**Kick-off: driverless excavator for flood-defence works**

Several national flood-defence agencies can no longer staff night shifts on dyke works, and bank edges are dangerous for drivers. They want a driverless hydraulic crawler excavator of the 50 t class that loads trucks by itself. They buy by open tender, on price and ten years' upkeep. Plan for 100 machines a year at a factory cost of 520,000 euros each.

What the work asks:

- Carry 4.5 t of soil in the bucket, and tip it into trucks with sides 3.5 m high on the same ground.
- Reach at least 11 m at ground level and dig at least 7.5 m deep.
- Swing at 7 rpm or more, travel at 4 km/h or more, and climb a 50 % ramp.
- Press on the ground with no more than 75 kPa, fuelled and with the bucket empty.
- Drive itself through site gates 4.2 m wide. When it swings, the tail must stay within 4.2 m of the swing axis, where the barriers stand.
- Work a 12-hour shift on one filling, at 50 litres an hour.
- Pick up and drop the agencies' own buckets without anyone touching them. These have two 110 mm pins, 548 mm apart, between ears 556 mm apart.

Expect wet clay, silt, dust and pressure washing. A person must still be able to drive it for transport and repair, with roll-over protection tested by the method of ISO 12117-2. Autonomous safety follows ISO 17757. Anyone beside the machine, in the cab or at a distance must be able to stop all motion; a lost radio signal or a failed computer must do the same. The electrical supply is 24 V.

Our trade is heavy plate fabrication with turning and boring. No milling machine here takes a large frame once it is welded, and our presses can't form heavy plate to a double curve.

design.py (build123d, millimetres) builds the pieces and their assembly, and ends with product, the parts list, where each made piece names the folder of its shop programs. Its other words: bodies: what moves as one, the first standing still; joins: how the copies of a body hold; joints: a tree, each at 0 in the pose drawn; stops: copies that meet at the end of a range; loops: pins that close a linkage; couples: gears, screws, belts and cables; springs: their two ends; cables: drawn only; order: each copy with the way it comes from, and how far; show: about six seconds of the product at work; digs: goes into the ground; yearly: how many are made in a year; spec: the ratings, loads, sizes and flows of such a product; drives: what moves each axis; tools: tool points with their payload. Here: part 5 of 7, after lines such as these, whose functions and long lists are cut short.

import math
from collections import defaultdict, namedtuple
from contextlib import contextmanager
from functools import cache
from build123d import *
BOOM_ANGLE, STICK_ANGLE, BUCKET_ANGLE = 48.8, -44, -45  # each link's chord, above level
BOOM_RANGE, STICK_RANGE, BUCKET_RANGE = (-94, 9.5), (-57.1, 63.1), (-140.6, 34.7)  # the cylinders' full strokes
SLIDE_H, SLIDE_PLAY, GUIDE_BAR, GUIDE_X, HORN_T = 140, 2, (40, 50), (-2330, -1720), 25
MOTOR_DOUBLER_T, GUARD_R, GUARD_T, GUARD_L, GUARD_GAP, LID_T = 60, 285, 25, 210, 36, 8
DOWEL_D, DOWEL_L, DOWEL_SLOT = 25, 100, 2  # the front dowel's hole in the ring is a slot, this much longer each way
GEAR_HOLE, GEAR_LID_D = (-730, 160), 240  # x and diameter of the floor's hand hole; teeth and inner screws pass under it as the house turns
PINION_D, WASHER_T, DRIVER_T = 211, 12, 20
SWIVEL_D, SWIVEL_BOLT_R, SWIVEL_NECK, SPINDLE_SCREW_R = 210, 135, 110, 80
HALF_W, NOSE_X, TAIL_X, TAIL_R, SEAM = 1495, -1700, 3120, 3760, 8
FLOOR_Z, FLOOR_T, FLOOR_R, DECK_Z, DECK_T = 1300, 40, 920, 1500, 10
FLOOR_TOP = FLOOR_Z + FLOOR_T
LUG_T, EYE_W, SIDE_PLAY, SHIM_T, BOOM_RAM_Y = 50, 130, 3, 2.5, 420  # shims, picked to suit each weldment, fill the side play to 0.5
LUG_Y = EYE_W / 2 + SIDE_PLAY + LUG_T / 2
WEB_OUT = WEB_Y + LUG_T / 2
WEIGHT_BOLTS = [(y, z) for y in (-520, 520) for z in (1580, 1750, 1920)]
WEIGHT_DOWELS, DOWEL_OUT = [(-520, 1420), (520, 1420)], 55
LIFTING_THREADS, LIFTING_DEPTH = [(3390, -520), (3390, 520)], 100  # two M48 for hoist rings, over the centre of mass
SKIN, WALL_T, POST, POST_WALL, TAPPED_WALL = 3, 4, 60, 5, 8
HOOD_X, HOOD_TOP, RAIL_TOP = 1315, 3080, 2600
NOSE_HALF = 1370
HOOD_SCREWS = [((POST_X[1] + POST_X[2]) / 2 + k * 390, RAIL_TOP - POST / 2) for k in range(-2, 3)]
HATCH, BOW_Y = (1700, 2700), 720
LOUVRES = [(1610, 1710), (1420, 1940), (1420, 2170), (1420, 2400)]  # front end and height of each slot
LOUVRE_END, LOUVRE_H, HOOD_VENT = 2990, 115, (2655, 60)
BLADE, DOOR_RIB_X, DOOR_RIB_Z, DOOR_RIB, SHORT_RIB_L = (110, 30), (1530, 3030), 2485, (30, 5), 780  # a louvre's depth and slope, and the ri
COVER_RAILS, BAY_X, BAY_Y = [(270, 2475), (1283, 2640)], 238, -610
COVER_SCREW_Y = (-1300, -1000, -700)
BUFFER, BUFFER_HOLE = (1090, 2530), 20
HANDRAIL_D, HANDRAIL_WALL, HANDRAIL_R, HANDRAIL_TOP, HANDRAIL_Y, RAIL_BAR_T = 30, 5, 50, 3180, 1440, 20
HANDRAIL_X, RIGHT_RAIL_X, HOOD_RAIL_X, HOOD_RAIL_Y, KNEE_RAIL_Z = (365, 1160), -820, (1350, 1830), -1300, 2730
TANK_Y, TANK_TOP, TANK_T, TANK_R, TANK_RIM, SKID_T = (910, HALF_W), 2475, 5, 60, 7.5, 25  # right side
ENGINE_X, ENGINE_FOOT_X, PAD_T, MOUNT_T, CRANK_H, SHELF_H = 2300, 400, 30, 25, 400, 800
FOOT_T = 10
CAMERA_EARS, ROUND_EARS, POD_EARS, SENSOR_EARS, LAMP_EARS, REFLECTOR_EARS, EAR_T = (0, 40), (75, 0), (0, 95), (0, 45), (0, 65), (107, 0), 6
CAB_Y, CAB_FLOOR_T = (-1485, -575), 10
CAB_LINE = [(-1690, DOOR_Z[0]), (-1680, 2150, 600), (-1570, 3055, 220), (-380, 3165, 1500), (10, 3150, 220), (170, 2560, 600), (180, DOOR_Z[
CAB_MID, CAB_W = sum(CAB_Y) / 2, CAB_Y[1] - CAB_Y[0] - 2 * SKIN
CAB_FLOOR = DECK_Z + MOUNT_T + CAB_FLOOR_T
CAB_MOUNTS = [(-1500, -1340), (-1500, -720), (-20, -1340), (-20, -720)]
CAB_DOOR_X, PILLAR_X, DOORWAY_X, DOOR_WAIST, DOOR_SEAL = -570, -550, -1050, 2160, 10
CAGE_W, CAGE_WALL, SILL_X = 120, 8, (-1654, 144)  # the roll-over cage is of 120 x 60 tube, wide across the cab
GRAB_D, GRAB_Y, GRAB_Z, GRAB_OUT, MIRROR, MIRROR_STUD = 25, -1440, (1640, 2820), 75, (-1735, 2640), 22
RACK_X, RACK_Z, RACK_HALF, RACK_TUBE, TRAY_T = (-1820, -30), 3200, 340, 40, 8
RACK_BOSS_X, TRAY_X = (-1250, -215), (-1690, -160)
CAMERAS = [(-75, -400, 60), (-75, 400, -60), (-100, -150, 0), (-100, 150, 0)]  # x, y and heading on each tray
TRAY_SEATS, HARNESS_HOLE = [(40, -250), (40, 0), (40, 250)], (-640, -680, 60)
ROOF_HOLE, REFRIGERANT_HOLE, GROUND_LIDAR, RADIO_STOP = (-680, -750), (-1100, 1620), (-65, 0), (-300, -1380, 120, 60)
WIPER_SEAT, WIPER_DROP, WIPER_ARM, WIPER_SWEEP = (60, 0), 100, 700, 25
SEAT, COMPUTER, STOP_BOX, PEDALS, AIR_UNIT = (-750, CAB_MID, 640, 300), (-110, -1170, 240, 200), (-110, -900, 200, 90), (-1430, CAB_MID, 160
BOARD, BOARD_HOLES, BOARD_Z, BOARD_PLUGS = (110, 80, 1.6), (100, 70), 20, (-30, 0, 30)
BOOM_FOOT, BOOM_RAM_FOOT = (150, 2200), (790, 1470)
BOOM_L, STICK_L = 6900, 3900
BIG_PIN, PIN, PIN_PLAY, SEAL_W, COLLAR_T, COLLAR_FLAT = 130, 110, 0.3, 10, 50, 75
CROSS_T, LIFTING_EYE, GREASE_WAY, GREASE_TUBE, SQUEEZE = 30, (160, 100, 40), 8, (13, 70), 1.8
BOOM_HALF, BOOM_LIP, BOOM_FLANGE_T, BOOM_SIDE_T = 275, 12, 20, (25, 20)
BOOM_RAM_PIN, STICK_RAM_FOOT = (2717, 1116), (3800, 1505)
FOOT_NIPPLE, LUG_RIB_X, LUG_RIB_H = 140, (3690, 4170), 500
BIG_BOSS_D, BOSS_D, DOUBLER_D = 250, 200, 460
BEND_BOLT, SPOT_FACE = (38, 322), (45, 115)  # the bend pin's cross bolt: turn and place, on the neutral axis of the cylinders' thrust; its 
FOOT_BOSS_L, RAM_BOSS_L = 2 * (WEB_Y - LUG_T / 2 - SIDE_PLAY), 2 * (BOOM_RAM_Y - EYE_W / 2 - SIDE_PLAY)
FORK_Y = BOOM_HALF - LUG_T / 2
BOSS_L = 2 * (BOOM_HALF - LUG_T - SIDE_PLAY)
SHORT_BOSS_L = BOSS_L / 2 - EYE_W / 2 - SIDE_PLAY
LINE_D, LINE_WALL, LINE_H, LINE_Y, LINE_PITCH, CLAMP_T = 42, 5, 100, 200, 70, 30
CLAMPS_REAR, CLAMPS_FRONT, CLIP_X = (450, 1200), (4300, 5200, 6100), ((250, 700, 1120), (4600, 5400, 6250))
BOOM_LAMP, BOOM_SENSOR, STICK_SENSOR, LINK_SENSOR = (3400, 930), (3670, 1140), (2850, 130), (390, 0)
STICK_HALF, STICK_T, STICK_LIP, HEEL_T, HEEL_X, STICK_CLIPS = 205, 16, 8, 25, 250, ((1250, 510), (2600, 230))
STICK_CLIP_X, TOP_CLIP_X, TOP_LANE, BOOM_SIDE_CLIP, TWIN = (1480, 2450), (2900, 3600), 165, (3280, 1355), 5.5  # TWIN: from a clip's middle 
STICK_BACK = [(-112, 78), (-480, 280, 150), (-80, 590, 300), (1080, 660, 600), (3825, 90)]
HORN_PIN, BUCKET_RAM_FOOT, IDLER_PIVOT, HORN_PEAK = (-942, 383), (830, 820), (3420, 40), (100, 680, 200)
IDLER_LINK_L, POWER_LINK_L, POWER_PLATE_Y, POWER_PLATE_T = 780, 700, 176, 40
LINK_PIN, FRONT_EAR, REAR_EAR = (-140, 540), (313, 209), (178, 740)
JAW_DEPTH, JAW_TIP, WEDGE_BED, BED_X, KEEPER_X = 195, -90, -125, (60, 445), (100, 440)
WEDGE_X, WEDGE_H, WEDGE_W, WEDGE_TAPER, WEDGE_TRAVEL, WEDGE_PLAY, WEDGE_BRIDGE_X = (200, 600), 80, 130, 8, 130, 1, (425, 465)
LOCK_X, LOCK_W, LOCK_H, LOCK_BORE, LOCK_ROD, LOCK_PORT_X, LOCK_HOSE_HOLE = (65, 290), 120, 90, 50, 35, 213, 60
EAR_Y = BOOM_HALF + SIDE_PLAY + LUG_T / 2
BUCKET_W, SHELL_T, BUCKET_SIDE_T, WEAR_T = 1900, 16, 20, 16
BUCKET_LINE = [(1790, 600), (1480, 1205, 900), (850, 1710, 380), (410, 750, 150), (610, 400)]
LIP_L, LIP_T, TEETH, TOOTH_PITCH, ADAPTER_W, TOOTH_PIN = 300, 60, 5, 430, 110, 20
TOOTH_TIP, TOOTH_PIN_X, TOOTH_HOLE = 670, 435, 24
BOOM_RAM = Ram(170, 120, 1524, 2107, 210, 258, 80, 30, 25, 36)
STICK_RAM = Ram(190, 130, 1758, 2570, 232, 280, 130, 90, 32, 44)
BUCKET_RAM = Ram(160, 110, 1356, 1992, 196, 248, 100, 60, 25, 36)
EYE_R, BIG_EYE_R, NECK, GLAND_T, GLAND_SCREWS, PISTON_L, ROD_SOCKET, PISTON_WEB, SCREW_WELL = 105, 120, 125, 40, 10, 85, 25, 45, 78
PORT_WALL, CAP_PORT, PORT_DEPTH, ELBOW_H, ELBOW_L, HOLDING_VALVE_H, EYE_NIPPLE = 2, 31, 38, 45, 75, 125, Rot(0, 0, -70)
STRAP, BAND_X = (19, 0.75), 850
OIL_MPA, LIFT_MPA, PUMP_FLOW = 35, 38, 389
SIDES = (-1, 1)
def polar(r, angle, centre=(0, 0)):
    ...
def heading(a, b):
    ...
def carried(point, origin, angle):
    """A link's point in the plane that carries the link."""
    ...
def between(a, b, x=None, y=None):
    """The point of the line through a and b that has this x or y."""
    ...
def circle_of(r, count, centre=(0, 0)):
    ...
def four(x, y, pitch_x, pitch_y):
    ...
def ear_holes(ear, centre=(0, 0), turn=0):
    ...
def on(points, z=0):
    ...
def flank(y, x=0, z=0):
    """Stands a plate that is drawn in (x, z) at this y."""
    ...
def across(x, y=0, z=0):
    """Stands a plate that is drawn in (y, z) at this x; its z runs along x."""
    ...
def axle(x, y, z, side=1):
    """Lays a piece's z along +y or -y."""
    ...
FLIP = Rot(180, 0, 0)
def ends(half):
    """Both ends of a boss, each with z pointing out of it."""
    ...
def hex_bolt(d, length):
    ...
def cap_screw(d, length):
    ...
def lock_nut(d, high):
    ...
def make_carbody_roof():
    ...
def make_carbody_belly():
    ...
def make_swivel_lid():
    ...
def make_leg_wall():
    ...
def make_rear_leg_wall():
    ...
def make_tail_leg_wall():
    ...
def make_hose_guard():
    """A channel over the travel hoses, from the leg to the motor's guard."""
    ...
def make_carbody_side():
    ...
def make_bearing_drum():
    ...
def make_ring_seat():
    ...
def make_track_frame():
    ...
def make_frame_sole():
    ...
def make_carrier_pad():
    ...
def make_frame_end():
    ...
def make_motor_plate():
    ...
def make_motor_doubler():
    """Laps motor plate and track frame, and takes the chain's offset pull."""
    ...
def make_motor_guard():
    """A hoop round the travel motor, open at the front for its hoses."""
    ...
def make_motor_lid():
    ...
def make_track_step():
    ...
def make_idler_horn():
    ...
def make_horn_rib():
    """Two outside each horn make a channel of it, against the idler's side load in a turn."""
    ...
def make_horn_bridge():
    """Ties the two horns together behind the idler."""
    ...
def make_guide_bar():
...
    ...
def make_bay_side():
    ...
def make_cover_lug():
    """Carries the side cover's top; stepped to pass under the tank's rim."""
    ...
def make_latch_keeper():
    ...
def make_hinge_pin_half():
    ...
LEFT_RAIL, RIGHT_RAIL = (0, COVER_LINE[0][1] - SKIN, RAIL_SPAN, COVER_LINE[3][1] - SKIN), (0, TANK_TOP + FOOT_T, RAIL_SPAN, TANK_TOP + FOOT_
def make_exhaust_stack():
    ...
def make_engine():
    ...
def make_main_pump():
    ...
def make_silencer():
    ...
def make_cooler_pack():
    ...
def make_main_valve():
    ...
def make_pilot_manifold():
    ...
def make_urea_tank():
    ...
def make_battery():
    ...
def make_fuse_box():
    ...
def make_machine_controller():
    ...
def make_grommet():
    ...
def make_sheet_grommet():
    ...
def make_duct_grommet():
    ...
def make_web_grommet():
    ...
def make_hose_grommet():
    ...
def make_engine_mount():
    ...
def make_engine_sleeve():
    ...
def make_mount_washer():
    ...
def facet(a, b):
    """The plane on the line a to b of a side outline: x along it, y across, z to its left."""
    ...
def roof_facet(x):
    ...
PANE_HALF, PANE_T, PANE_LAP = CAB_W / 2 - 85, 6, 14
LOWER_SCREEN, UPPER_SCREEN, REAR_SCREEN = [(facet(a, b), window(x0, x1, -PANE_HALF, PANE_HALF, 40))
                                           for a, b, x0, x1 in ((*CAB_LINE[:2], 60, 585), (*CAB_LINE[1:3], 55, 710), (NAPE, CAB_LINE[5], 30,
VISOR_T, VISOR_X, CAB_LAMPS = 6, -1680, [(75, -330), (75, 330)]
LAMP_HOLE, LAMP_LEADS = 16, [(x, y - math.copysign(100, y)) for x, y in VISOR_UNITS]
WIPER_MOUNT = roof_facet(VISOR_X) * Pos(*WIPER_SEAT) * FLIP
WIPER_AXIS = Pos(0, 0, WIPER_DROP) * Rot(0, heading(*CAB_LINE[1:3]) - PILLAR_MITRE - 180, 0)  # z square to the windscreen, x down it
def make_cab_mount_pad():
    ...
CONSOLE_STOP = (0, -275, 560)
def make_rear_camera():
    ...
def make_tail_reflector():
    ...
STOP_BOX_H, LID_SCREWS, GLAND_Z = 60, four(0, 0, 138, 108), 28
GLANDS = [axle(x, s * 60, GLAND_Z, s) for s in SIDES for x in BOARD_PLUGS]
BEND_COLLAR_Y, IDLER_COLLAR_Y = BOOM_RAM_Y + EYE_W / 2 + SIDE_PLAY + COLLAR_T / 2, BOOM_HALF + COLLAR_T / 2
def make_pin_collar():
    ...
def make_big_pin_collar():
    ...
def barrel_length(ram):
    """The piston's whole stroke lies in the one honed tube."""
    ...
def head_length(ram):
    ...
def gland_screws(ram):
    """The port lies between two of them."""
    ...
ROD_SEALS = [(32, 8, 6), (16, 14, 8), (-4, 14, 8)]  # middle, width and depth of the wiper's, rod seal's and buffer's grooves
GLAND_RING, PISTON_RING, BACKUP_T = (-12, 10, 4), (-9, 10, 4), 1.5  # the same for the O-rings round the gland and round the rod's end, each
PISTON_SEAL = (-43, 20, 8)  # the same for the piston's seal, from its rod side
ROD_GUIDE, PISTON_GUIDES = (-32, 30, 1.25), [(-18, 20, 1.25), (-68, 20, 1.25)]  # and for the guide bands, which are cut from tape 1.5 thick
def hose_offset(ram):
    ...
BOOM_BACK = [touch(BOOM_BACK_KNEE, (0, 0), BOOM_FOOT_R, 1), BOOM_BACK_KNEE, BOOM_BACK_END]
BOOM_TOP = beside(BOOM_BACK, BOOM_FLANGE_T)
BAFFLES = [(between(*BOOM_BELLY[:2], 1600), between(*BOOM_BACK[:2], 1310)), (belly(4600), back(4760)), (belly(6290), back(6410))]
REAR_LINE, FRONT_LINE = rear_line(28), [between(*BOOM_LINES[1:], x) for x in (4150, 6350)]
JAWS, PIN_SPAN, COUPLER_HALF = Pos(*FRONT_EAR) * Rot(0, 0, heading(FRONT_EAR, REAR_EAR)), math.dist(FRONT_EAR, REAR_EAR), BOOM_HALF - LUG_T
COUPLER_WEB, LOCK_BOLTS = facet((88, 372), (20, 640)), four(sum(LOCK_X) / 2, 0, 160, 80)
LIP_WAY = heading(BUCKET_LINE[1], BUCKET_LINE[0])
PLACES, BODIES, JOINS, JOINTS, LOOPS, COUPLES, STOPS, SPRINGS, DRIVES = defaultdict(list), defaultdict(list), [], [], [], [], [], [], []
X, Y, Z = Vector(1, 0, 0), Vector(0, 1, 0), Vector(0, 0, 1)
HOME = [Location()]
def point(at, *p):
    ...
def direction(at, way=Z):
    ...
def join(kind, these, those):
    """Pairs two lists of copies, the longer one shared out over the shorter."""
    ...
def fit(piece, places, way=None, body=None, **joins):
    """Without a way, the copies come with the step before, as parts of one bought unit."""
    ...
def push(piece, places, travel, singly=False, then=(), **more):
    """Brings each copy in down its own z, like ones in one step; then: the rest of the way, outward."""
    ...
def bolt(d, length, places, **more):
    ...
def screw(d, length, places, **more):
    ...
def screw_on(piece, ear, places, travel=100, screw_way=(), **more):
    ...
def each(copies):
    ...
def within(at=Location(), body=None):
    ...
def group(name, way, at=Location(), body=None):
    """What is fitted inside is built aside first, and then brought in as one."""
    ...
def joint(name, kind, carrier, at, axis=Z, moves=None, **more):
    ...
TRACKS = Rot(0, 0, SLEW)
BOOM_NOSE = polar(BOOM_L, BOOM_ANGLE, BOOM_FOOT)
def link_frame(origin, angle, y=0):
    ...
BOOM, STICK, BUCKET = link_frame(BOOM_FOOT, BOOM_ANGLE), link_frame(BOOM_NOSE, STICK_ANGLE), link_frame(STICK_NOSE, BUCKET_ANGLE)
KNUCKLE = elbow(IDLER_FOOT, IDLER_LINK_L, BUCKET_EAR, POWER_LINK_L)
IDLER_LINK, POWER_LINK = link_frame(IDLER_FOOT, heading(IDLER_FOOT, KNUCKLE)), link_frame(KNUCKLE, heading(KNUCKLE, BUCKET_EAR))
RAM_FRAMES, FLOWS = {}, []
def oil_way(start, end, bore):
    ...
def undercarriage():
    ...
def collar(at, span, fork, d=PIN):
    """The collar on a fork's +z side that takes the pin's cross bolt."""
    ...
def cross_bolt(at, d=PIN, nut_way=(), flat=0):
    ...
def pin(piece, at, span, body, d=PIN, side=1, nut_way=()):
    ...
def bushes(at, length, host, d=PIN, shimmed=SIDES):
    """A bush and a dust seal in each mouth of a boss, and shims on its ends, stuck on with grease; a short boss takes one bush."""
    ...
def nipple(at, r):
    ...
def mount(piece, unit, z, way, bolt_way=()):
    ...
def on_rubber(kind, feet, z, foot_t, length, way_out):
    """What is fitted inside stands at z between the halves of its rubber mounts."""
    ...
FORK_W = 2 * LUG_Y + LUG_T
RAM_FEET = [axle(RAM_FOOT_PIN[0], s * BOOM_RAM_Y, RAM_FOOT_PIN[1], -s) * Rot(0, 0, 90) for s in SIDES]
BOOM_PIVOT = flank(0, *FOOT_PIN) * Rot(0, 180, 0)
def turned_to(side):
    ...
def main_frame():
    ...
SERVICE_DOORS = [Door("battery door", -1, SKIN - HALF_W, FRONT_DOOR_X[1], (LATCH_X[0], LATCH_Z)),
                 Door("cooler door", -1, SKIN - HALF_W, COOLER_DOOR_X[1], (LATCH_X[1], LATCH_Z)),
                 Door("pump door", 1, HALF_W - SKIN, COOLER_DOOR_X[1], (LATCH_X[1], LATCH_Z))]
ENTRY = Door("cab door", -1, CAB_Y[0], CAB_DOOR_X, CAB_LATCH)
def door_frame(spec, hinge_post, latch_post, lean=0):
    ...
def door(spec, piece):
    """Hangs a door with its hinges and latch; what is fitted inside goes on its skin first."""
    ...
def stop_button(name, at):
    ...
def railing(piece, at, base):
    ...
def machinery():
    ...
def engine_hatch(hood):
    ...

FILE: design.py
def covers():
    with group("bay cover", Z * 900):
        cover = fit("Bay cover", HOME, Z * 100)
        bars = fit("Rail bar", [Pos(x, 0, z - RAIL_BAR_T / 2) for x, z in zip(HANDRAIL_X, LEFT_RAIL[1::2])], Z * -100, weld=cover)
        railing("Left handrail", flank(-HANDRAIL_Y, HANDRAIL_X[0]), bars)
    bolt(8, 16, [Pos(x, y, z) for x, z in COVER_RAILS for y in COVER_SCREW_Y])
    fit("Side cover", HOME, [Z * 50, Y * 900])
    bolt(8, 16, on(COVER_TOP_SCREWS, TANK_TOP))
    bolt(8, 16, [axle(x, HALF_W, z) for x, z in SIDE_COVER_SCREWS])
    for spec, piece in zip(SERVICE_DOORS, ("Battery door", "Cooler door", "Cooler door")):
        with door(spec, piece) as skin:
            for k, (x, z) in enumerate(LOUVRES if piece == "Cooler door" else ()):
                blade = Pos((x + LOUVRE_END) / 2, spec.face, z) * turned_to(-spec.side) * across(0)
                fit("Louvre" if k else "Short louvre", [blade], Y * spec.side * -200, weld=skin)
            if piece == "Cooler door":
                fit("Door rib", [Pos(0, spec.face - spec.side * DOOR_RIB[0] / 2, DOOR_RIB_Z)], Y * spec.side * -200, weld=skin)
            else:
                push("Door buffer", [flank(-HALF_W, *BUFFER)], 50, snap=skin)
    with group("hood", Z * 1000):
        hood = fit("Hood", HOME, Z * 100)
        fit("Hood bow", [across(BOW_X[0], s * BOW_Y, HOOD_TOP - SKIN - POST / 2) for s in SIDES], Z * -700, weld=hood)
        nose = fit("Hood nose", [flank(0)], X * -200, weld=hood)
        fit("Hood cheek", [flank(s * (NOSE_HALF + SKIN / 2)) for s in SIDES], X * -400, weld=nose)
        feet = fit("Rail foot", [Pos(x, HOOD_RAIL_Y, HOOD_TOP + FOOT_T / 2) for x in HOOD_RAIL_X], Z * 100, weld=hood)
        fit("Hood handrail", [flank(HOOD_RAIL_Y)], Z * 200, weld=feet)
        engine_hatch(hood)
    bolt(8, 16, [axle(x, s * HALF_W, z, s) for s in SIDES for x, z in HOOD_SCREWS])


CAB_SECTION = flank(CAB_MID)
TRAYS = [Pos(x, CAB_MID, RACK_Z + RACK_TUBE + TRAY_T) * Rot(0, 0, turn) for x, turn in zip(TRAY_X, (0, 180))]
VISOR = CAB_SECTION * roof_facet(VISOR_X)


def cab():
    hoop_y = [CAB_MID + s * (CAB_W - CAGE_W) / 2 for s in SIDES]
    floor = fit("Cab floor", [Pos(0, 0, CAB_FLOOR - CAB_FLOOR_T / 2)], Z * 100)
    pillars = fit("Cab pillar", [Pos(PILLAR_X, y, CAB_FLOOR) for y in hoop_y], Z * 200, weld=floor)
    hoops = fit("Cab hoop", [flank(y) for y in hoop_y], Z * 1800, weld=(floor, pillars))
    fit("Cab cross tube", [flank(CAB_MID, x, CAB_FLOOR + CAGE_W / 2) * Rot(0, 0, 90) for x in SILL_X], Z * 1800, weld=(floor, *each(hoops)))
    fit("Cab cross tube", [CAB_SECTION * roof_facet(x) * axle(0, 0, -SKIN - POST / 2) for x in (PILLAR_X, *RACK_BOSS_X)], Z * 300, weld=each(hoops))
    left = fit("Cab left side", [flank(CAB_Y[0] + SKIN / 2)], Y * -100, weld=(hoops[:1], floor))
    right = fit("Cab right side", [flank(CAB_Y[1] - SKIN / 2)], Y * 100, weld=(hoops[1:], floor))
    front = fit("Cab front", [CAB_SECTION], (Z - X) * 500, weld=(left, right))
    wall = fit("Cab back", [CAB_SECTION], X * 300, weld=(left, right))
    roof = fit("Cab roof", [CAB_SECTION], Z * 400, weld=(left, right))
    visor = fit("Cab visor", [VISOR], Z * 300, weld=roof)
    fit("Quarter panel", [flank(CAB_Y[0] - SKIN / 2)], Y * -100, weld=left)
    for piece, x in zip(("Front rack boss", "Rear rack boss"), RACK_BOSS_X):
        fit(piece, [Pos(x, CAB_MID + s * RACK_HALF, RACK_Z) for s in SIDES], Z * 200, weld=roof)
    rail = fit("Grab rail", [flank(GRAB_Y)], X * -200, weld=front)
    fit("Mirror tab", [flank(GRAB_Y - (GRAB_D + TRAY_T) / 2, *MIRROR)], Y * -200, weld=rail)
    door_frame(ENTRY, left, hoops[:1], 90 - heading(*CAB_LINE[:2]))
    push("Grommet", [Pos(*HARNESS_HOLE[:2], CAB_FLOOR)], 200, then=[X * -400, Y * -1400], snap=floor)
    push("Roof grommet", [CAB_SECTION * roof_facet(ROOF_HOLE[0]) * Pos(0, ROOF_HOLE[1] - CAB_MID)], 50, snap=roof)  # potted round its leads against rain
    push("Roof grommet", [axle(REFRIGERANT_HOLE[0], CAB_Y[1], REFRIGERANT_HOLE[1])], 50, snap=right)
    push("Small grommet", [VISOR * at for at in on(LAMP_LEADS, VISOR_T)], 50, snap=visor)

    def by_doorway(unit, lift=30):
        return [Z * lift, *[X * (DOORWAY_X - unit[0])] * (unit[0] > DOORWAY_X), Y * -1400]

    with group("stop box", by_doorway(STOP_BOX), Pos(*STOP_BOX[:2], CAB_FLOOR)):
        fit("Stop box", HOME, Z * 100)
        for at in GLANDS:
            push("Cable gland body", [at], 30)
            fit("Cable gland seal", [at])
            fit("Cable gland dome nut", [at])
        fit("Stop board", [Pos(0, 0, BOARD_Z)], Z * 100)
        screw(3, 8, on(four(0, 0, *BOARD_HOLES), BOARD_Z + BOARD[2]))
        fit("Stop box lid", [Pos(0, 0, STOP_BOX_H + SKIN / 2)], Z * 100)
        screw(3, 8, on(LID_SCREWS, STOP_BOX_H + SKIN))
    bolt(10, 20, on(four(*STOP_BOX), CAB_FLOOR + FOOT_T), then=by_doorway(STOP_BOX, 300))
    mount("Radio stop receiver", RADIO_STOP, CAB_FLOOR, *[[Z * over, Y * 100, *by_doorway(RADIO_STOP)[1:]] for over in (30, 300)])
    for piece, unit, over in (("Kit computer", COMPUTER, 300), ("Seat", SEAT, 1240), ("Air conditioner", AIR_UNIT, 1020), ("Travel pedals", PEDALS, 780)):
        mount(piece, unit, CAB_FLOOR, by_doorway(unit), by_doorway(unit, over))
    stop_button("cab stop", Pos(*SEAT[:2], CAB_FLOOR) * Pos(*CONSOLE_STOP))
    for piece, (at, _), host in (("Lower windscreen", LOWER_SCREEN, front), ("Upper windscreen", UPPER_SCREEN, front), ("Rear pane", REAR_SCREEN, wall)):
        push(piece, [CAB_SECTION * at * Pos(0, 0, PANE_T / 2)], 60, glue=host)
    fit("Right pane", [flank(CAB_Y[1] + PANE_T / 2)], Y * 100, glue=right)
    for s, y, host in zip(SIDES, CAB_Y, (left, right)):
        fit("Quarter pane", [flank(y + s * PANE_T / 2)], Y * s * 100, glue=host)
    push("Mirror", [flank(GRAB_Y - GRAB_D / 2 - TRAY_T, *MIRROR)], 100)
    push("Nut M10", [axle(MIRROR[0], GRAB_Y - GRAB_D / 2, MIRROR[1])], 30)
    screw_on("Work lamp", LAMP_EARS, [VISOR * p * FLIP for p in on(CAB_LAMPS)], 12, [Z * -110, X * -400])
    wiper = CAB_SECTION * WIPER_MOUNT
    parts = fit("Wiper motor", [wiper], [X * -10 - Z * 10, X * -20 - Z * 90, X * -400]) + fit("Wiper arm", [wiper * WIPER_AXIS], body="wiper")
    screw(6, 12, [wiper * p for p in on(ear_holes(LAMP_EARS), EAR_T)], then=[Z * -110, X * -400])
    joint("wiper", "hinge", "house", wiper * WIPER_AXIS, range=[-WIPER_SWEEP, WIPER_SWEEP])
    DRIVES.append({"joint": "wiper", "by": parts, "rated": 8, "peak": 25, "speed": 75, "brake": True})


def rack():
    with group("roof rack", Z * 300):
        rails = fit("Rack rail", [across(RACK_X[0], CAB_MID + s * RACK_HALF, RACK_Z + RACK_TUBE / 2) for s in SIDES], Z * 100)
        fit("Rack rung", [axle(x, CAB_MID - RACK_HALF + RACK_TUBE / 2, RACK_Z + RACK_TUBE / 2) for x in (-1150, -750)], Z * 100, weld=each(rails))
        fit("Sensor tray", [at * Pos(0, 0, -TRAY_T / 2) for at in TRAYS], Z * 100, weld=each(rails))
        screw_on("Camera", CAMERA_EARS, [at * Pos(x, y, 0) * Rot(0, 0, turn) for at in TRAYS for x, y, turn in CAMERAS])
        for at, middle, outer in zip(TRAYS, ("Lidar", "Beacon"), ("Radio antenna", "Satellite antenna")):
            seats = [at * p for p in on(TRAY_SEATS)]
            screw_on(middle, ROUND_EARS, seats[1:2])
            screw_on(outer, ROUND_EARS, seats[::2])
        screw_on("Ground lidar", ROUND_EARS, [TRAYS[0] * Pos(*GROUND_LIDAR, -TRAY_T) * Rot(0, 0, 90) * FLIP])
    push("Screw M12x20", [Pos(x, CAB_MID + s * RACK_HALF, RACK_Z + WALL_T) for x in RACK_BOSS_X for s in SIDES], 80)

def cylinder(name, kind, ram, foot_at, eye_at, carrier, driven, fittings, rolls, turns, hose_roll=90, y=0, side=1, tip_pin=PIN):
    """Builds a cylinder aside and lays it between its forks; x runs along the rod. Each port is rolled about it from +y, and its fitting turned."""
    frame, out = link_frame(foot_at, heading(foot_at, eye_at), y), math.dist(foot_at, eye_at) - ram.closed
    barrel, rod = name + " barrel", name + " rod"

    def along(x, roll=rolls[1]):
        return Pos(x, 0, 0) * Rot(roll, 0, 0) * Rot(0, 90, 0)

    def static_seal(part, x, ring, way, host):
        """The O-ring and its two spiral back-up rings spring tight on the groove's floor."""
        fit(f"{kind} {part} ring", [along(x + ring[0])], way, press=host)
        fit(f"{kind} {part} backup", [along(x + ring[0] + s * (ring[1] - BACKUP_T) / 2) for s in SIDES], "wound", press=host)

    face = NECK + ram.cap + PISTON_L + ram.stroke + head_length(ram)
    piston = NECK + ram.cap + PISTON_L + out
    heel, tip = FLIP if carrier == "house" else Location(), Pos(ram.closed + out, 0, 0) * Rot(0, 180, 0)  # each eye has its nipple on the open side
    ports = [Rot(roll, 0, 0) * axle(x, d / 2, 0) * Rot(0, 0, turn) for x, d, roll, turn in zip((NECK + CAP_PORT, face - PORT_DEPTH), (ram.tube, ram.head), rolls, turns)]
    tip_eye, tip_r = ("Cylinder eye", EYE_R) if tip_pin == PIN else ("Boom rod eye", BIG_EYE_R)
    with group(name + " cylinder", Y * side * 700, frame, barrel):
        pipe_ = fit(f"{kind} cylinder barrel", [along(face - head_length(ram) - barrel_length(ram) / 2)], X * 200)
        mouth = fit(f"{kind} cylinder head", [along(face)], X * 200, weld=pipe_)
        cap = fit(f"{kind} cylinder cap", [along(NECK, rolls[0])], X * -200, weld=pipe_)
        eye = fit("Cylinder eye", [heel], X * -100, weld=cap)
        for piece, at, host in zip(fittings, ports, (cap, mouth)):
            push(piece, [at], 60, weld=host)
        with group(rod, X * (face + 100), body=rod):
            bar = fit(f"{kind} rod", [along(piston - ROD_SOCKET)], X * 100)
            rod_eye = fit(tip_eye, [tip], X * 200, weld=bar)
            with group(name + " gland", X * -face, body=barrel):
                gland = fit(f"{kind} gland", [along(face)], X * 100)
                fit(f"{kind} wiper", [along(face + ROD_SEALS[0][0]) * FLIP], X * 100)
                for seal in ROD_SEALS[1:]:
                    fit(f"{kind} rod seal", [along(face + seal[0])], X * -250)
                fit(f"{kind} rod guide", [along(face + ROD_GUIDE[0])], "wound")
                static_seal("gland", face, GLAND_RING, X * -250, gland)
            with group(name + " piston", X * -250):
                head = fit(f"{kind} piston", [along(piston)], X * -200)
                static_seal("piston", piston, PISTON_RING, X * 200, head)
            screw(48, 120, [along(piston - ROD_SOCKET - PISTON_WEB) * FLIP])
            fit(f"{kind} piston seal", [along(piston + PISTON_SEAL[0])], X * -250)
            fit(f"{kind} piston guide", [along(piston + z) for z, *_ in PISTON_GUIDES], "wound")
            bushes(tip * EYE_NIPPLE, EYE_W, rod_eye, tip_pin)
            nipple(tip * EYE_NIPPLE, tip_r)
        screw(20, 70, [along(face + GLAND_T) * p for p in on(gland_screws(ram))], singly=True)
        bushes(heel * EYE_NIPPLE, EYE_W, eye)
        nipple(heel * EYE_NIPPLE, EYE_R)
        bands = [along(x, hose_roll) for x in (BAND_X, face - 600)]
        fit(f"{kind} hose band", bands, "wound", clamp=pipe_)
    joint(barrel, "hinge", carrier, frame)
    joint(rod, "slide", barrel, frame * Pos(face, 0, 0), X, range=[-out, ram.stroke - out])
    STOPS.extend([{"joint": rod, "at": -out, "between": head + cap}, {"joint": rod, "at": ram.stroke - out, "between": head + gland}])
    LOOPS.append({"between": [rod, driven], "at": point(frame * tip), "axis": [0, 1, 0]})
    for port, room in zip(ports, ((NECK + ram.cap + 40, 0, 0), (face - head_length(ram) - 20, (ram.bore + ram.rod) / 4, 0))):
        oil_way(point(frame * port, 0, ELBOW_L - 10, ELBOW_H), point(frame, *room), 20)
    RAM_FRAMES[name] = (frame, frame * Rot(hose_roll, 0, 0) * Pos(0, hose_offset(ram), 0), face - 500, [frame * at * Pos(0, ELBOW_L, ELBOW_H) for at in ports])
    return pipe_ + head


def side_facet(a, b, x, lift=0):
    return facet(between(a, b, x), b) * Pos(0, 0, lift)


def stick_top(x):
    return side_facet(*STICK_BACK[-2:], x)


def boom():
    nose, bend, lug = Pos(BOOM_L, 0, 0), Pos(*BOOM_RAM_PIN), Pos(*STICK_RAM_FOOT)
    root = Rot(0, 0, FOOT_NIPPLE - 180)
    rear_top = fit("Boom rear top", HOME, Y * 100)
    front_top = fit("Boom front top", HOME, X * 200, weld=rear_top)
    rear = fit("Boom rear side", [Pos(0, 0, s * (BOOM_HALF - BOOM_SIDE_T[0] / 2)) for s in SIDES], Y * -2000, weld=rear_top)
    front, forks = [], []
    for s, plate_ in zip(SIDES, each(rear)):
        front += fit("Boom front side", [Pos(0, 0, s * (BOOM_HALF - BOOM_SIDE_T[1] / 2))], Z * s * 200, weld=(plate_, front_top, rear_top))
        forks += fit("Boom fork", [Pos(0, 0, s * FORK_Y)], Z * s * 200, weld=(front[-1:], front_top))
        fit("Boom doubler", [bend * Pos(0, 0, s * (BOOM_HALF + BOOM_LIP / 2))], Z * s * 100, weld=plate_)
    for piece, line, hosts in zip(("Boom rear baffle", "Boom front baffle", "Boom nose plate"), BAFFLES, (rear, front, forks)):
        fit(piece, [facet(*line)], Y * -1500, weld=hosts)
    for piece, x, hosts in zip(("Rear lug rib", "Front lug rib"), LUG_RIB_X, (rear, front)):
        fit(piece, [side_facet(*BOOM_BACK[1:], x) * Rot(0, 90, 0)], Y * -1500, weld=(hosts, rear_top))
    foot_boss = fit("Boom foot boss", [root], Z * 800, weld=rear)
    fit("Boom bend boss", [bend * Rot(0, 0, BEND_BOLT[0])], Z * 900, weld=["Boom doubler-1", "Boom doubler-2"])
    fit("Boom foot cap", HOME, Vector(polar(-400, 24)), weld=rear)
    rear_bottom = fit("Boom rear bottom", HOME, Vector(polar(1000, -65)), weld=(rear, front))
    fit("Boom front bottom", HOME, (X - Y) * 400, weld=(rear_bottom, front, forks))
    lugs = fit("Boom lug", [Pos(0, 0, s * LUG_Y) for s in SIDES], Y * 400, weld=rear_top)
    collar(lug * Rot(0, 0, 72), FORK_W, lugs[1:])
    collar(nose, 2 * BOOM_HALF, forks[1:], BIG_PIN)
    stations = [side_facet(*BOOM_TOP[:2], x, LINE_H) for x in CLAMPS_REAR] + [side_facet(*BOOM_TOP[1:], x, LINE_H) for x in CLAMPS_FRONT]
    clamps = [at * across(0, s * LINE_Y) for at in stations for s in SIDES]
    fit("Line saddle", clamps, Y * 300, weld=rear_top * 6 + front_top * 4)
    for leg, along, host in zip((0, 1), CLIP_X, (rear_top, front_top)):
        push("Cable clip", [side_facet(*BOOM_TOP[leg:leg + 2], x) * Pos(0, s * (BOOM_HALF + 5), 0) * turned_to(s) for x in along for s in SIDES], 50, weld=host)
    join("weld", push("Cable clip", [Pos(*BOOM_SIDE_CLIP) * Rot(0, 0, heading(*BOOM_TOP[1:])) * at for at in ends(BOOM_HALF)], 50), rear)
    bushes(root, FOOT_BOSS_L, foot_boss, BIG_PIN)
    push("Long grease nipple", [root * Pos(-BIG_BOSS_D / 2, 0, 0) * Rot(0, -90, 0)], 100)
    lanes = [Pos(0, 0, s * LINE_Y + k * LINE_PITCH / 2) for s in SIDES for k in SIDES]
    rear_lines = fit("Rear line", lanes, Vector(polar(300, heading(*REAR_LINE[:2]) + 90)))
    middle = facet(*FRONT_LINE) * Pos(math.dist(*FRONT_LINE) / 2, 0, 0)
    lines = fit("Front line", [middle * across(0, s * (LINE_Y + LINE_PITCH / 2)) for s in SIDES], Vector(direction(middle)) * 300)
    caps = [copy for at in clamps for copy in fit("Line cap", [at], Vector(direction(at, Y)) * 100)]
    join("clamp", caps[2 * len(CLAMPS_REAR):], lines * len(CLAMPS_FRONT))
    bolt(10, 50, [at * axle(0, 32, 0) for at in clamps])
    for path, places, hosts in ((REAR_LINE, lanes, rear_lines), (FRONT_LINE, lanes[::-3], lines)):
        for lane in places:
            oil_way(*[point(BOOM * lane * facet(*end), 10, 0, 0) for end in (path[:2], path[:-3:-1])], 25)
        for end, before in (path[:2], path[:-3:-1]):
            join("crimp", push("Hose union", [lane * facet(end, before) * Rot(0, -90, 0) for lane in places], 50), hosts)
    screw_on("Work lamp", LAMP_EARS, [Pos(*BOOM_LAMP) * at for at in ends(BOOM_HALF)])
    screw_on("Inertial sensor", SENSOR_EARS, [Pos(*BOOM_SENSOR) * at for at in ends(BOOM_HALF)])


def stick():
    bottom = fit("Stick bottom", HOME, Y * 100)
    sides = [copy for s in SIDES for copy in fit("Stick side", [Pos(0, 0, s * (STICK_HALF - STICK_T / 2))], Z * s * 200, weld=bottom)]
    fit("Stick baffle", [facet((BUCKET_RAM_FOOT[0], 0), BUCKET_RAM_FOOT)], Y * 900, weld=sides)
    root, nose, pivot = Rot(0, 0, 90), Pos(STICK_L, 0, 0) * Rot(0, 0, 180), Pos(*IDLER_PIVOT) * Rot(0, 0, 90)
    big = fit("Stick root boss", [root], Z * 600, weld=sides)
    small = fit("Link boss", [nose, pivot], Z * 600, weld=each(sides))
    top = fit("Stick top", HOME, Y * 300, weld=sides)
    top += fit("Stick heel", HOME, (Y * 2 - X * 6) * 200, weld=(sides, top))
    for s, side in zip(SIDES, each(sides)):
        clips = [Pos(*between(*STICK_CLIPS, x)) * Rot(0, 0, heading(*STICK_CLIPS)) * ends(STICK_HALF)[s > 0] for x in STICK_CLIP_X]
        push("Cable clip", clips, 50, weld=side)
        push("Cable clip", [stick_top(x) * Pos(0, s * TOP_LANE, 0) * turned_to(s) for x in TOP_CLIP_X], 50, weld=top[:1])
    horns = [copy for s in SIDES for copy in fit("Stick horn", [Pos(0, 0, s * LUG_Y)], (Y * 2 - X * 6) * 200, weld=top)]
    collar(Pos(*HORN_PIN), FORK_W, horns[1:])
    collar(Pos(*BUCKET_RAM_FOOT) * Rot(0, 0, 90), FORK_W, horns[1:])
    for at, host, d, outer in ((root, big, BIG_PIN, BIG_BOSS_D), (nose, small[:1], PIN, BOSS_D), (pivot, small[1:], PIN, BOSS_D)):
        bushes(at, BOSS_L, host, d)
        nipple(at, outer / 2)
    screw_on("Inertial sensor", SENSOR_EARS, [Pos(*STICK_SENSOR) * at for at in ends(STICK_HALF)])


def power_link():
    lower = Pos(POWER_LINK_L, 0, 0) * Rot(0, 0, -90)
    uppers = [Pos(0, 0, s * (BOSS_L - SHORT_BOSS_L) / 2) * Rot(0, 0, -90) for s in SIDES]
    web = fit("Power link web", [facet((POWER_LINK_L / 2, 85), (POWER_LINK_L, 85))], Y * 100)
    plates = [copy for s in SIDES for copy in fit("Power link plate", [Pos(0, 0, s * POWER_PLATE_Y)], Z * s * 100, weld=web)]
    long_boss = fit("Link boss", [lower], Z * 600, weld=plates)
    short = [fit("Short boss", [at], Z * s * 300, weld=host) for s, at, host in zip(SIDES, uppers, each(plates))]
    fit("Lifting eye", [Pos(POWER_LINK_L / 2 + 50, 100)], Y * 200, weld=web)
    for at, length, host, shimmed in zip([lower, *uppers], (BOSS_L, SHORT_BOSS_L, SHORT_BOSS_L), [long_boss, *short], (SIDES, SIDES[:1], SIDES[1:])):
        bushes(at, length, host, shimmed=shimmed)
        nipple(at, BOSS_D / 2)


def coupler():
    web = fit("Coupler web", [COUPLER_WEB], Z * 100)
    cheeks = [copy for s in SIDES for copy in fit("Coupler cheek", [Pos(0, 0, s * FORK_Y)], Z * s * 100, weld=web)]
    tail = fit("Coupler tail", [facet((50, 925), (150, 925))], Y * 200, weld=cheeks)
    fit("Lifting eye", [Pos(50, 940)], Y * 200, weld=tail)
    for centre in ((0, 0), LINK_PIN):
        collar(Pos(*centre), 2 * BOOM_HALF, cheeks[1:])
    lock, bed = "coupler lock", axle(0, WEDGE_BED, 0)
    with within(JAWS):
        fit("Wedge bed", [bed * Pos(0, 0, -LUG_T / 2)], Y * -200, weld=cheeks)
        keepers = [bed * Pos(0, s * (GUIDE_BAR[1] / 2 - COUPLER_HALF), WEDGE_H + WEDGE_PLAY + GUIDE_BAR[0] / 2) for s in SIDES]
        fit("Wedge keeper", keepers, X * -700, weld=cheeks)
        case, rod = fit("Lock cylinder", [bed], X * -700), fit("Lock rod", [bed], body=lock)
        bolt(20, 80, [bed * p * FLIP for p in on(LOCK_BOLTS, -LUG_T)])
        with group("wedge", X * 700, body=lock):
            bridge = fit("Wedge bridge", [across(sum(WEDGE_BRIDGE_X) / 2, WEDGE_BED)], X * 100)
            wedges = [fit("Coupler wedge", [Pos(0, 0, s * (COUPLER_HALF - WEDGE_PLAY - WEDGE_W / 2))], Z * s * 100, weld=bridge)[0] for s in SIDES]
        bolt(20, 70, [across(WEDGE_BRIDGE_X[1], WEDGE_BED + LOCK_H / 2)], body=lock)
        joint(lock, "slide", "bucket", Pos(LOCK_X[1], WEDGE_BED + LOCK_H / 2, 0), X, range=[-WEDGE_TRAVEL, 0])
    STOPS.extend([{"joint": lock, "at": -WEDGE_TRAVEL, "between": rod + case}, {"joint": lock, "at": 0, "between": [wedges[0], "Bucket pin-2"]}])
    ram_drive(lock, LOCK_BORE, case + rod, 6)


LIP = Pos(*BUCKET_LINE[0]) * Rot(0, 0, LIP_WAY)


def bucket():
    shell = fit("Bucket shell", HOME, Z * 100)
    fit("Bucket beam", HOME, Z * 2000, weld=shell)
    forward, outward = Vector(direction(LIP, X)) * 500, Vector(direction(LIP, Y)) * 300
    lip = fit("Bucket lip", [LIP * flank(0)], forward, weld=shell)
    for s in SIDES:
        side = fit("Bucket side", [Pos(0, 0, s * (BUCKET_W - BUCKET_SIDE_T) / 2)], Z * s * 100, weld=(shell, lip))
        fit("Side cutter", [Pos(0, 0, s * (BUCKET_W + CROSS_T) / 2)], Z * s * 100, weld=side)
        fit("Side wear plate", [Pos(0, 0, s * (BUCKET_W + WEAR_T) / 2)], Z * s * 100, weld=side)
    row = [(k - (TEETH - 1) / 2) * TOOTH_PITCH for k in range(TEETH)]
    fit("Wear strip", [Pos(0, 0, z * 0.95) for z in row], outward, weld=shell)
    ears = fit("Bucket ear", [Pos(0, 0, s * EAR_Y) for s in SIDES], X * -500, weld=shell)
    for centre in (FRONT_EAR, REAR_EAR):
        collar(Pos(*centre), 2 * EAR_Y + LUG_T, ears[1:])
    fit("Lifting eye", [Pos(*between(*BUCKET_LINE[2:4], y=1190)) * Rot(0, 0, heading(BUCKET_LINE[3], BUCKET_LINE[2]))], X * -300, weld=shell)
    teeth = [LIP * Pos(0, 0, z) for z in row]
    adapters = fit("Tooth adapter", teeth, forward, weld=lip)
    fit("Tooth", teeth, forward)
    fit("Tooth pin", [at * Pos(TOOTH_PIN_X, 0, 0) for at in teeth], Z * 150, press=adapters)


def ram_drive(rod, bore, by, litres):
    """Thrust on the full bore, and speed at so many litres a minute; the closed spool and load-holding valve are its brake.
    On the rod's side a boom cylinder pulls 399 kN, the stick's 528 kN and the bucket's 371 kN."""
    area = math.pi * bore ** 2 / 4
    DRIVES.append({"joint": rod, "by": by, "rated": round(OIL_MPA * area), "peak": round(LIFT_MPA * area), "speed": round(litres * 1e6 / 60 / area), "brake": True})


def front_axis(name, carrier, frame, span, extends):
    """A hinge whose range the piston ends; it rests on the oil that the piston seal shuts in the barrel. extends: the sense in which the rod runs out."""
    kind = name.capitalize()
    joint(name, "hinge", carrier, frame, range=span, holds_by=[f"{kind} piston seal-1", f"{kind} cylinder barrel-1"])
    STOPS.extend({"joint": name, "at": at, "between": [f"{kind} piston-1", f"{kind} {end}-1"]} for at, end in zip(span[::extends], ("cylinder cap", "gland")))


def front():
    def on_boom(p):
        return carried(p, BOOM_FOOT, BOOM_ANGLE)

    def on_stick(p):
        return carried(p, BOOM_NOSE, STICK_ANGLE)

    with group("boom", X * 1500, BOOM, "boom"):
        boom()
    pin("Boom foot pin", BOOM_PIVOT, 2 * WEB_OUT, "house", BIG_PIN, -1)
    for s, name, at in zip(SIDES, ("left boom", "right boom"), RAM_FEET):
        pair = cylinder(name, "Boom", BOOM_RAM, BOOM_RAM_FOOT, on_boom(BOOM_RAM_PIN), "house", "boom", ("Boom holding valve", "Port elbow"), (0, 0), (-90, 90), -s * 22, s * BOOM_RAM_Y, -1, BIG_PIN)
        pin("Eye pin", at, FORK_W, "house", nut_way=[Z * 150, Y * 1500])
        ram_drive(name + " rod", BOOM_RAM.bore, pair, PUMP_FLOW)
    with within(BOOM * Pos(*BOOM_RAM_PIN) * Rot(0, 0, BEND_BOLT[0]), "boom"):
        fit("Bend pin", HOME, Z * 1200)
        cross_bolt(Pos(0, 0, BEND_BOLT[1]), flat=SPOT_FACE[1])
        for at in ends(BEND_COLLAR_Y):
            push("Big pin collar", [at], 100)
            cross_bolt(at, BIG_PIN)
    front_axis("boom", "house", BOOM, BOOM_RANGE, 1)

    with group("stick", Vector(polar(1200, 70)), STICK, "stick"):
        stick()
    pin("Boom nose pin", BOOM * Pos(BOOM_L, 0, 0), 2 * BOOM_HALF, "boom", BIG_PIN)
    pair = cylinder("stick", "Stick", STICK_RAM, on_boom(STICK_RAM_FOOT), on_stick(HORN_PIN), "boom", "stick", ("Big port elbow", "Stick holding valve"), (-90, 90), (90, 90))
    pin("Eye pin", BOOM * Pos(*STICK_RAM_FOOT) * Rot(0, 0, 72), FORK_W, "boom")
    pin("Eye pin", STICK * Pos(*HORN_PIN), FORK_W, "stick")
    front_axis("stick", "boom", STICK, STICK_RANGE, -1)
    ram_drive("stick rod", STICK_RAM.bore, pair, 2 * PUMP_FLOW)

    with group("coupler", X * 800, BUCKET, "bucket"):
        coupler()
    pin("Link pin", BUCKET, 2 * BOOM_HALF, "bucket")
    with group("power link", X * -900, POWER_LINK, "power link"):
        power_link()
    pin("Link pin", BUCKET * Pos(*LINK_PIN), 2 * BOOM_HALF, "bucket")
    pair = cylinder("bucket", "Bucket", BUCKET_RAM, on_stick(BUCKET_RAM_FOOT), KNUCKLE, "stick", "idler link", ("Port elbow", "Port elbow"), (-60, 90), (0, 90))
    pin("Eye pin", STICK * Pos(*BUCKET_RAM_FOOT) * Rot(0, 0, 90), FORK_W, "stick")
    for s, name in zip(SIDES, ("left idler link", "right idler link")):
        with group(name, Z * s * 300, IDLER_LINK, "idler link"):
            link = fit("Idler link", [Pos(0, 0, s * FORK_Y)], Z * 100)
            fit("Pin collar", [Pos(x, 0, s * IDLER_COLLAR_Y) for x in (0, IDLER_LINK_L)], Z * s * 100, weld=link)
    screw_on("Inertial sensor", SENSOR_EARS, [IDLER_LINK * Pos(*LINK_SENSOR, BOOM_HALF)], body="idler link")
    for x in (0, IDLER_LINK_L):
        with within(IDLER_LINK * Pos(x, 0, 0), "idler link"):
            fit("Idler pin", HOME, Z * 700)
            for at in ends(IDLER_COLLAR_Y):
                cross_bolt(at)
    with group("bucket", X * 1000, BUCKET, "bucket"):
        bucket()
    for centre in (FRONT_EAR, REAR_EAR):
        pin("Bucket pin", BUCKET * Pos(*centre), 2 * EAR_Y + LUG_T, "bucket")
    front_axis("bucket", "stick", BUCKET, BUCKET_RANGE, -1)
    ram_drive("bucket rod", BUCKET_RAM.bore, pair, PUMP_FLOW)
    joint("idler link", "hinge", "stick", IDLER_LINK)
    joint("power link", "hinge", "idler link", POWER_LINK)
    LOOPS.append({"between": ["power link", "bucket"], "at": point(BUCKET, *LINK_PIN, 0), "axis": [0, 1, 0]})


def excavator():
    with within(TRACKS):
        undercarriage()
    with within(body="house"):
        with group("house", Z * 800):
            main_frame()
            push("Dowel", [across(TAIL_X + DOWEL_OUT - DOWEL_L, y, z) for y, z in WEIGHT_DOWELS], DOWEL_L, press=["Tail plate-1"])
            fit("Counterweight", HOME, X * 500)
            bolt(36, 100, [across(WEB_END, y, z) * FLIP for y, z in WEIGHT_BOLTS])
            push("Thread cap", [on_weight(*p) for p in LIFTING_THREADS], 50)
            screw_on("Tail reflector", REFLECTOR_EARS, TAIL_LAMPS, 300)
            screw_on("Rear camera", POD_EARS, [REAR_CAMERA])
            machinery()
        push("Dowel", on(RING_DOWELS, FLOOR_TOP - DOWEL_L), DOWEL_L + 5, press=["Frame floor-1"])
        bolt(24, 110, on(OUTER_BOLTS, FLOOR_TOP))
        fit("Gear lid", [Pos(0, 0, FLOOR_TOP + LID_T / 2)], Z * 1500)
        bolt(10, 20, on(GEAR_LID_SCREWS, FLOOR_TOP + LID_T))
        push("Grease nipple", [Pos(GEAR_HOLE[0], 0, FLOOR_TOP + LID_T)], 15)
        fit("Swivel driver", [Pos(0, 0, FLOOR_TOP + DRIVER_T / 2)], Z * 1500)
        bolt(16, 50, on(circle_of(SWIVEL_BOLT_R, 4) + circle_of(SPINDLE_SCREW_R, 2), FLOOR_TOP + DRIVER_T))
        front()
        covers()
        with on_rubber("Cab", CAB_MOUNTS, DECK_Z + MOUNT_T, CAB_FLOOR_T, 100, lambda p: [Z * 1000, Y * math.copysign(40, CAB_MID - p.Y), X * (DOORWAY_X - p.X), Y * -1400]), group("cab", [Z * 100, Y * -1500]):
            cab()
        with door(ENTRY, "Cab door") as skin:
            fit("Short door rib", [Pos(DOORWAY_X, CAB_Y[0] + DOOR_RIB[0] / 2, DOOR_WAIST)], Y * 100, weld=skin)
            for piece in ("Upper door pane", "Lower door pane"):
                fit(piece, [flank(CAB_Y[0] - SKIN - PANE_T / 2)], Y * -100, glue=skin)
        fit("Door seal", [flank(CAB_Y[0] + DOOR_SEAL / 2 - SQUEEZE)], "wound", glue=["Cab left side-1"])
        rack()


excavator()


def placed(shape, piece):
    return [at * shape for at in PLACES[piece]]


def make_bolt_m8x16():
    return hex_bolt(8, 16)


def make_bolt_m10x20():
    return hex_bolt(10, 20)


def make_bolt_m10x25():
    return hex_bolt(10, 25)


def make_bolt_m10x30():
    return hex_bolt(10, 30)


def make_bolt_m10x50():
    return hex_bolt(10, 50)


def make_bolt_m16x30():
    return hex_bolt(16, 30)


def make_bolt_m16x50():
    return hex_bolt(16, 50)


def make_bolt_m16x65():
    return hex_bolt(16, 65)


def make_bolt_m20x40():
    return hex_bolt(20, 40)


def make_bolt_m20x60():
    return hex_bolt(20, 60)


def make_bolt_m20x70():
    return hex_bolt(20, 70)


def make_bolt_m20x80():
    return hex_bolt(20, 80)


def make_bolt_m20x100():
    return hex_bolt(20, 100)


def make_bolt_m20x110():
    return hex_bolt(20, 110)


def make_bolt_m20x180():
    return hex_bolt(20, 180)


def make_bolt_m20x200():
    return hex_bolt(20, 200)


def make_bolt_m20x260():
    return hex_bolt(20, 260)


def make_bolt_m24x50():
    return hex_bolt(24, 50)


def make_bolt_m24x80():
    return hex_bolt(24, 80)


def make_bolt_m24x110():
    return hex_bolt(24, 110)


def make_bolt_m36x100():
    return hex_bolt(36, 100)


def make_bolt_m48x1000():
    return hex_bolt(48, 1000)


def make_nut_m10():
    return lock_nut(10, 8.4)


def make_nut_m20():
    return lock_nut(20, 18)


def make_screw_m3x8():
    return cap_screw(3, 8)


def make_screw_m6x12():
    return cap_screw(6, 12)


def make_screw_m12x20():
    return cap_screw(12, 20)


def make_screw_m20x70():
    return cap_screw(20, 70)


def make_screw_m24x140():
    return cap_screw(24, 140)


def make_screw_m48x120():
    return cap_screw(48, 120)


if __name__ == "__main__":
    assembly = Compound(children=[
        *placed(make_carbody_belly(), "Carbody belly"),  # Carbody belly
        *placed(make_leg_wall(), "Leg wall"),  # Leg wall
        *placed(make_rear_leg_wall(), "Rear leg wall"),  # Rear leg wall
        *placed(make_tail_leg_wall(), "Tail leg wall"),  # Tail leg wall
        *placed(make_carbody_side(), "Carbody side"),  # Carbody side
        *placed(make_carbody_roof(), "Carbody roof"),  # Carbody roof
        *placed(make_bearing_drum(), "Bearing drum"),  # Bearing drum
        *placed(make_ring_seat(), "Ring seat"),  # Ring seat
        *placed(make_track_frame(), "Track frame"),  # Track frame
        *placed(make_spring_abutment(), "Spring abutment"),  # Spring abutment
        *placed(make_frame_sole(), "Frame sole"),  # Frame sole
        *placed(make_carrier_pad(), "Carrier pad"),  # Carrier pad
        *placed(make_frame_end(), "Frame end"),  # Frame end
        *placed(make_motor_plate(), "Motor plate"),  # Motor plate
        *placed(make_motor_doubler(), "Motor doubler"),  # Motor doubler
        *placed(make_motor_guard(), "Motor guard"),  # Motor guard
        *placed(make_track_step(), "Track step"),  # Track step
        *placed(make_horn_bridge(), "Horn bridge"),  # Horn bridge
        *placed(make_track_guard(), "Track guard"),  # Track guard
        *placed(make_idler_horn(), "Idler horn"),  # Idler horn
        *placed(make_horn_rib(), "Horn rib"),  # Horn rib
        *placed(make_guide_bar(), "Guide bar"),  # Guide bar
        *placed(make_hose_grommet(), "Hose grommet"),  # Hose grommet
        *placed(make_hose_guard(), "Hose guard"),  # Hose guard
        *placed(make_track_roller(), "Track roller"),  # Track roller
        *placed(make_roller_bush(), "Roller bush"),  # Roller bush
        *placed(make_roller_seal(), "Roller seal"),  # Roller seal
        *placed(make_roller_axle(), "Roller axle"),  # Roller axle
        *placed(make_axle_collar(), "Axle collar"),  # Axle collar
        *placed(make_oil_plug(), "Oil plug"),  # Oil plug
        *placed(make_bolt_m20x60(), "Bolt M20x60"),  # Bolt M20x60
        *placed(make_carrier_roller(), "Carrier roller"),  # Carrier roller
        *placed(make_idler_hub(), "Idler hub"),  # Idler hub
        *placed(make_idler_disc(), "Idler disc"),  # Idler disc
        *placed(make_idler_rim(), "Idler rim"),  # Idler rim
        *placed(make_idler_guide(), "Idler guide"),  # Idler guide
        *placed(make_idler_slide(), "Idler slide"),  # Idler slide
        *placed(make_idler_yoke(), "Idler yoke"),  # Idler yoke
        *placed(make_yoke_beam(), "Yoke beam"),  # Yoke beam
        *placed(make_bolt_m16x65(), "Bolt M16x65"),  # Bolt M16x65
        *placed(make_adjuster_ram(), "Adjuster ram"),  # Adjuster ram
        *placed(make_track_adjuster(), "Track adjuster"),  # Track adjuster
        *placed(make_inner_recoil_spring(), "Inner recoil spring"),  # Inner recoil spring
        *placed(make_recoil_spring(), "Recoil spring"),  # Recoil spring
        *placed(make_spring_seat(), "Spring seat"),  # Spring seat
        *placed(make_recoil_stop(), "Recoil stop"),  # Recoil stop
        *placed(make_bolt_m48x1000(), "Bolt M48x1000"),  # Bolt M48x1000
        *placed(make_bolt_m20x40(), "Bolt M20x40"),  # Bolt M20x40
        *placed(make_travel_spindle(), "Travel spindle"),  # Travel spindle
        *placed(make_travel_hub(), "Travel hub"),  # Travel hub
        *placed(make_travel_sun(), "Travel sun"),  # Travel sun
        *placed(make_bolt_m24x80(), "Bolt M24x80"),  # Bolt M24x80
        *placed(make_travel_motor(), "Travel motor"),  # Travel motor
        *placed(make_travel_rotor(), "Travel rotor"),  # Travel rotor
        *placed(make_bolt_m16x50(), "Bolt M16x50"),  # Bolt M16x50
        *placed(make_motor_lid(), "Motor lid"),  # Motor lid
        *placed(make_bolt_m10x20(), "Bolt M10x20"),  # Bolt M10x20
        *placed(make_sprocket(), "Sprocket"),  # Sprocket
        *placed(make_bolt_m24x110(), "Bolt M24x110"),  # Bolt M24x110
        *placed(make_track_chain(), "Track chain"),  # Track chain
        *placed(make_track_shoe(), "Track shoe"),  # Track shoe
        *placed(make_bolt_m24x50(), "Bolt M24x50"),  # Bolt M24x50
        *placed(make_swivel_body(), "Swivel body"),  # Swivel body
        *placed(make_swivel_spindle(), "Swivel spindle"),  # Swivel spindle
        *placed(make_swivel_lid(), "Swivel lid"),  # Swivel lid
        *placed(make_slew_inner_ring(), "Slew inner ring"),  # Slew inner ring
        *placed(make_slew_rollers(), "Slew rollers"),  # Slew rollers
        *placed(make_slew_outer_ring(), "Slew outer ring"),  # Slew outer ring
        *placed(make_screw_m24x140(), "Screw M24x140"),  # Screw M24x140
        *placed(make_frame_floor(), "Frame floor"),  # Frame floor
        *placed(make_upper_ring_seat(), "Upper ring seat"),  # Upper ring seat
        *placed(make_frame_web(), "Frame web"),  # Frame web
        *placed(make_tail_plate(), "Tail plate"),  # Tail plate
        *placed(make_engine_pad(), "Engine pad"),  # Engine pad
        *placed(make_flywheel_pad(), "Flywheel pad"),  # Flywheel pad
        *placed(make_frame_lug(), "Frame lug"),  # Frame lug
        *placed(make_big_pin_collar(), "Big pin collar"),  # Big pin collar
        *placed(make_pin_collar(), "Pin collar"),  # Pin collar
        *placed(make_outrigger(), "Outrigger"),  # Outrigger
        *placed(make_deck_beam(), "Deck beam"),  # Deck beam
        *placed(make_left_deck(), "Left deck"),  # Left deck
        *placed(make_cab_mount_pad(), "Cab mount pad"),  # Cab mount pad
        *placed(make_deck_nose(), "Deck nose"),  # Deck nose
        *placed(make_right_deck(), "Right deck"),  # Right deck
        *placed(make_pad_gusset(), "Pad gusset"),  # Pad gusset
        *placed(make_front_bulkhead(), "Front bulkhead"),  # Front bulkhead
        *placed(make_bulkhead(), "Bulkhead"),  # Bulkhead
        *placed(make_cooler_baffle(), "Cooler baffle"),  # Cooler baffle
        *placed(make_cover_lug(), "Cover lug"),  # Cover lug
        *placed(make_hood_post(), "Hood post"),  # Hood post
        *placed(make_hood_rail(), "Hood rail"),  # Hood rail
        *placed(make_tapped_post(), "Tapped post"),  # Tapped post
        *placed(make_bay_front(), "Bay front"),  # Bay front
        *placed(make_front_post(), "Front post"),  # Front post
        *placed(make_bay_side(), "Bay side"),  # Bay side
        *placed(make_cover_rail(), "Cover rail"),  # Cover rail
        *placed(make_hinge_pin_half(), "Hinge pin half"),  # Hinge pin half
        *placed(make_latch_keeper(), "Latch keeper"),  # Latch keeper
        *placed(make_grommet(), "Grommet"),  # Grommet
        *placed(make_sheet_grommet(), "Sheet grommet"),  # Sheet grommet
        *placed(make_web_grommet(), "Web grommet"),  # Web grommet
        *placed(make_duct_grommet(), "Duct grommet"),  # Duct grommet
        *placed(make_dowel(), "Dowel"),  # Dowel
        *placed(make_counterweight(), "Counterweight"),  # Counterweight
        *placed(make_bolt_m36x100(), "Bolt M36x100"),  # Bolt M36x100
        *placed(make_thread_cap(), "Thread cap"),  # Thread cap
        *placed(make_tail_reflector(), "Tail reflector"),  # Tail reflector
        *placed(make_screw_m6x12(), "Screw M6x12"),  # Screw M6x12
        *placed(make_rear_camera(), "Rear camera"),  # Rear camera
        *placed(make_swing_reducer(), "Swing reducer"),  # Swing reducer
        *placed(make_swing_shaft(), "Swing shaft"),  # Swing shaft
        *placed(make_swing_sun(), "Swing sun"),  # Swing sun
        *placed(make_swing_pinion(), "Swing pinion"),  # Swing pinion
        *placed(make_pinion_washer(), "Pinion washer"),  # Pinion washer
        *placed(make_swing_motor(), "Swing motor"),  # Swing motor
        *placed(make_swing_rotor(), "Swing rotor"),  # Swing rotor
        *placed(make_bolt_m20x70(), "Bolt M20x70"),  # Bolt M20x70
        *placed(make_main_valve(), "Main valve"),  # Main valve
        *placed(make_pilot_manifold(), "Pilot manifold"),  # Pilot manifold
        *placed(make_engine_mount(), "Engine mount"),  # Engine mount
        *placed(make_engine_sleeve(), "Engine sleeve"),  # Engine sleeve
        *placed(make_engine(), "Engine"),  # Engine

        *placed(make_main_pump(), "Main pump"),  # Main pump
        *placed(make_bolt_m10x30(), "Bolt M10x30"),  # Bolt M10x30
        *placed(make_silencer(), "Silencer"),  # Silencer
        *placed(make_exhaust_stack(), "Exhaust stack"),  # Exhaust stack
        *placed(make_mount_washer(), "Mount washer"),  # Mount washer
        *placed(make_bolt_m20x110(), "Bolt M20x110"),  # Bolt M20x110
        *placed(make_battery(), "Battery"),  # Battery
        *placed(make_cooler_pack(), "Cooler pack"),  # Cooler pack
        *placed(make_urea_tank(), "Urea tank"),  # Urea tank
        *placed(make_fuse_box(), "Fuse box"),  # Fuse box
        *placed(make_machine_controller(), "Machine controller"),  # Machine controller
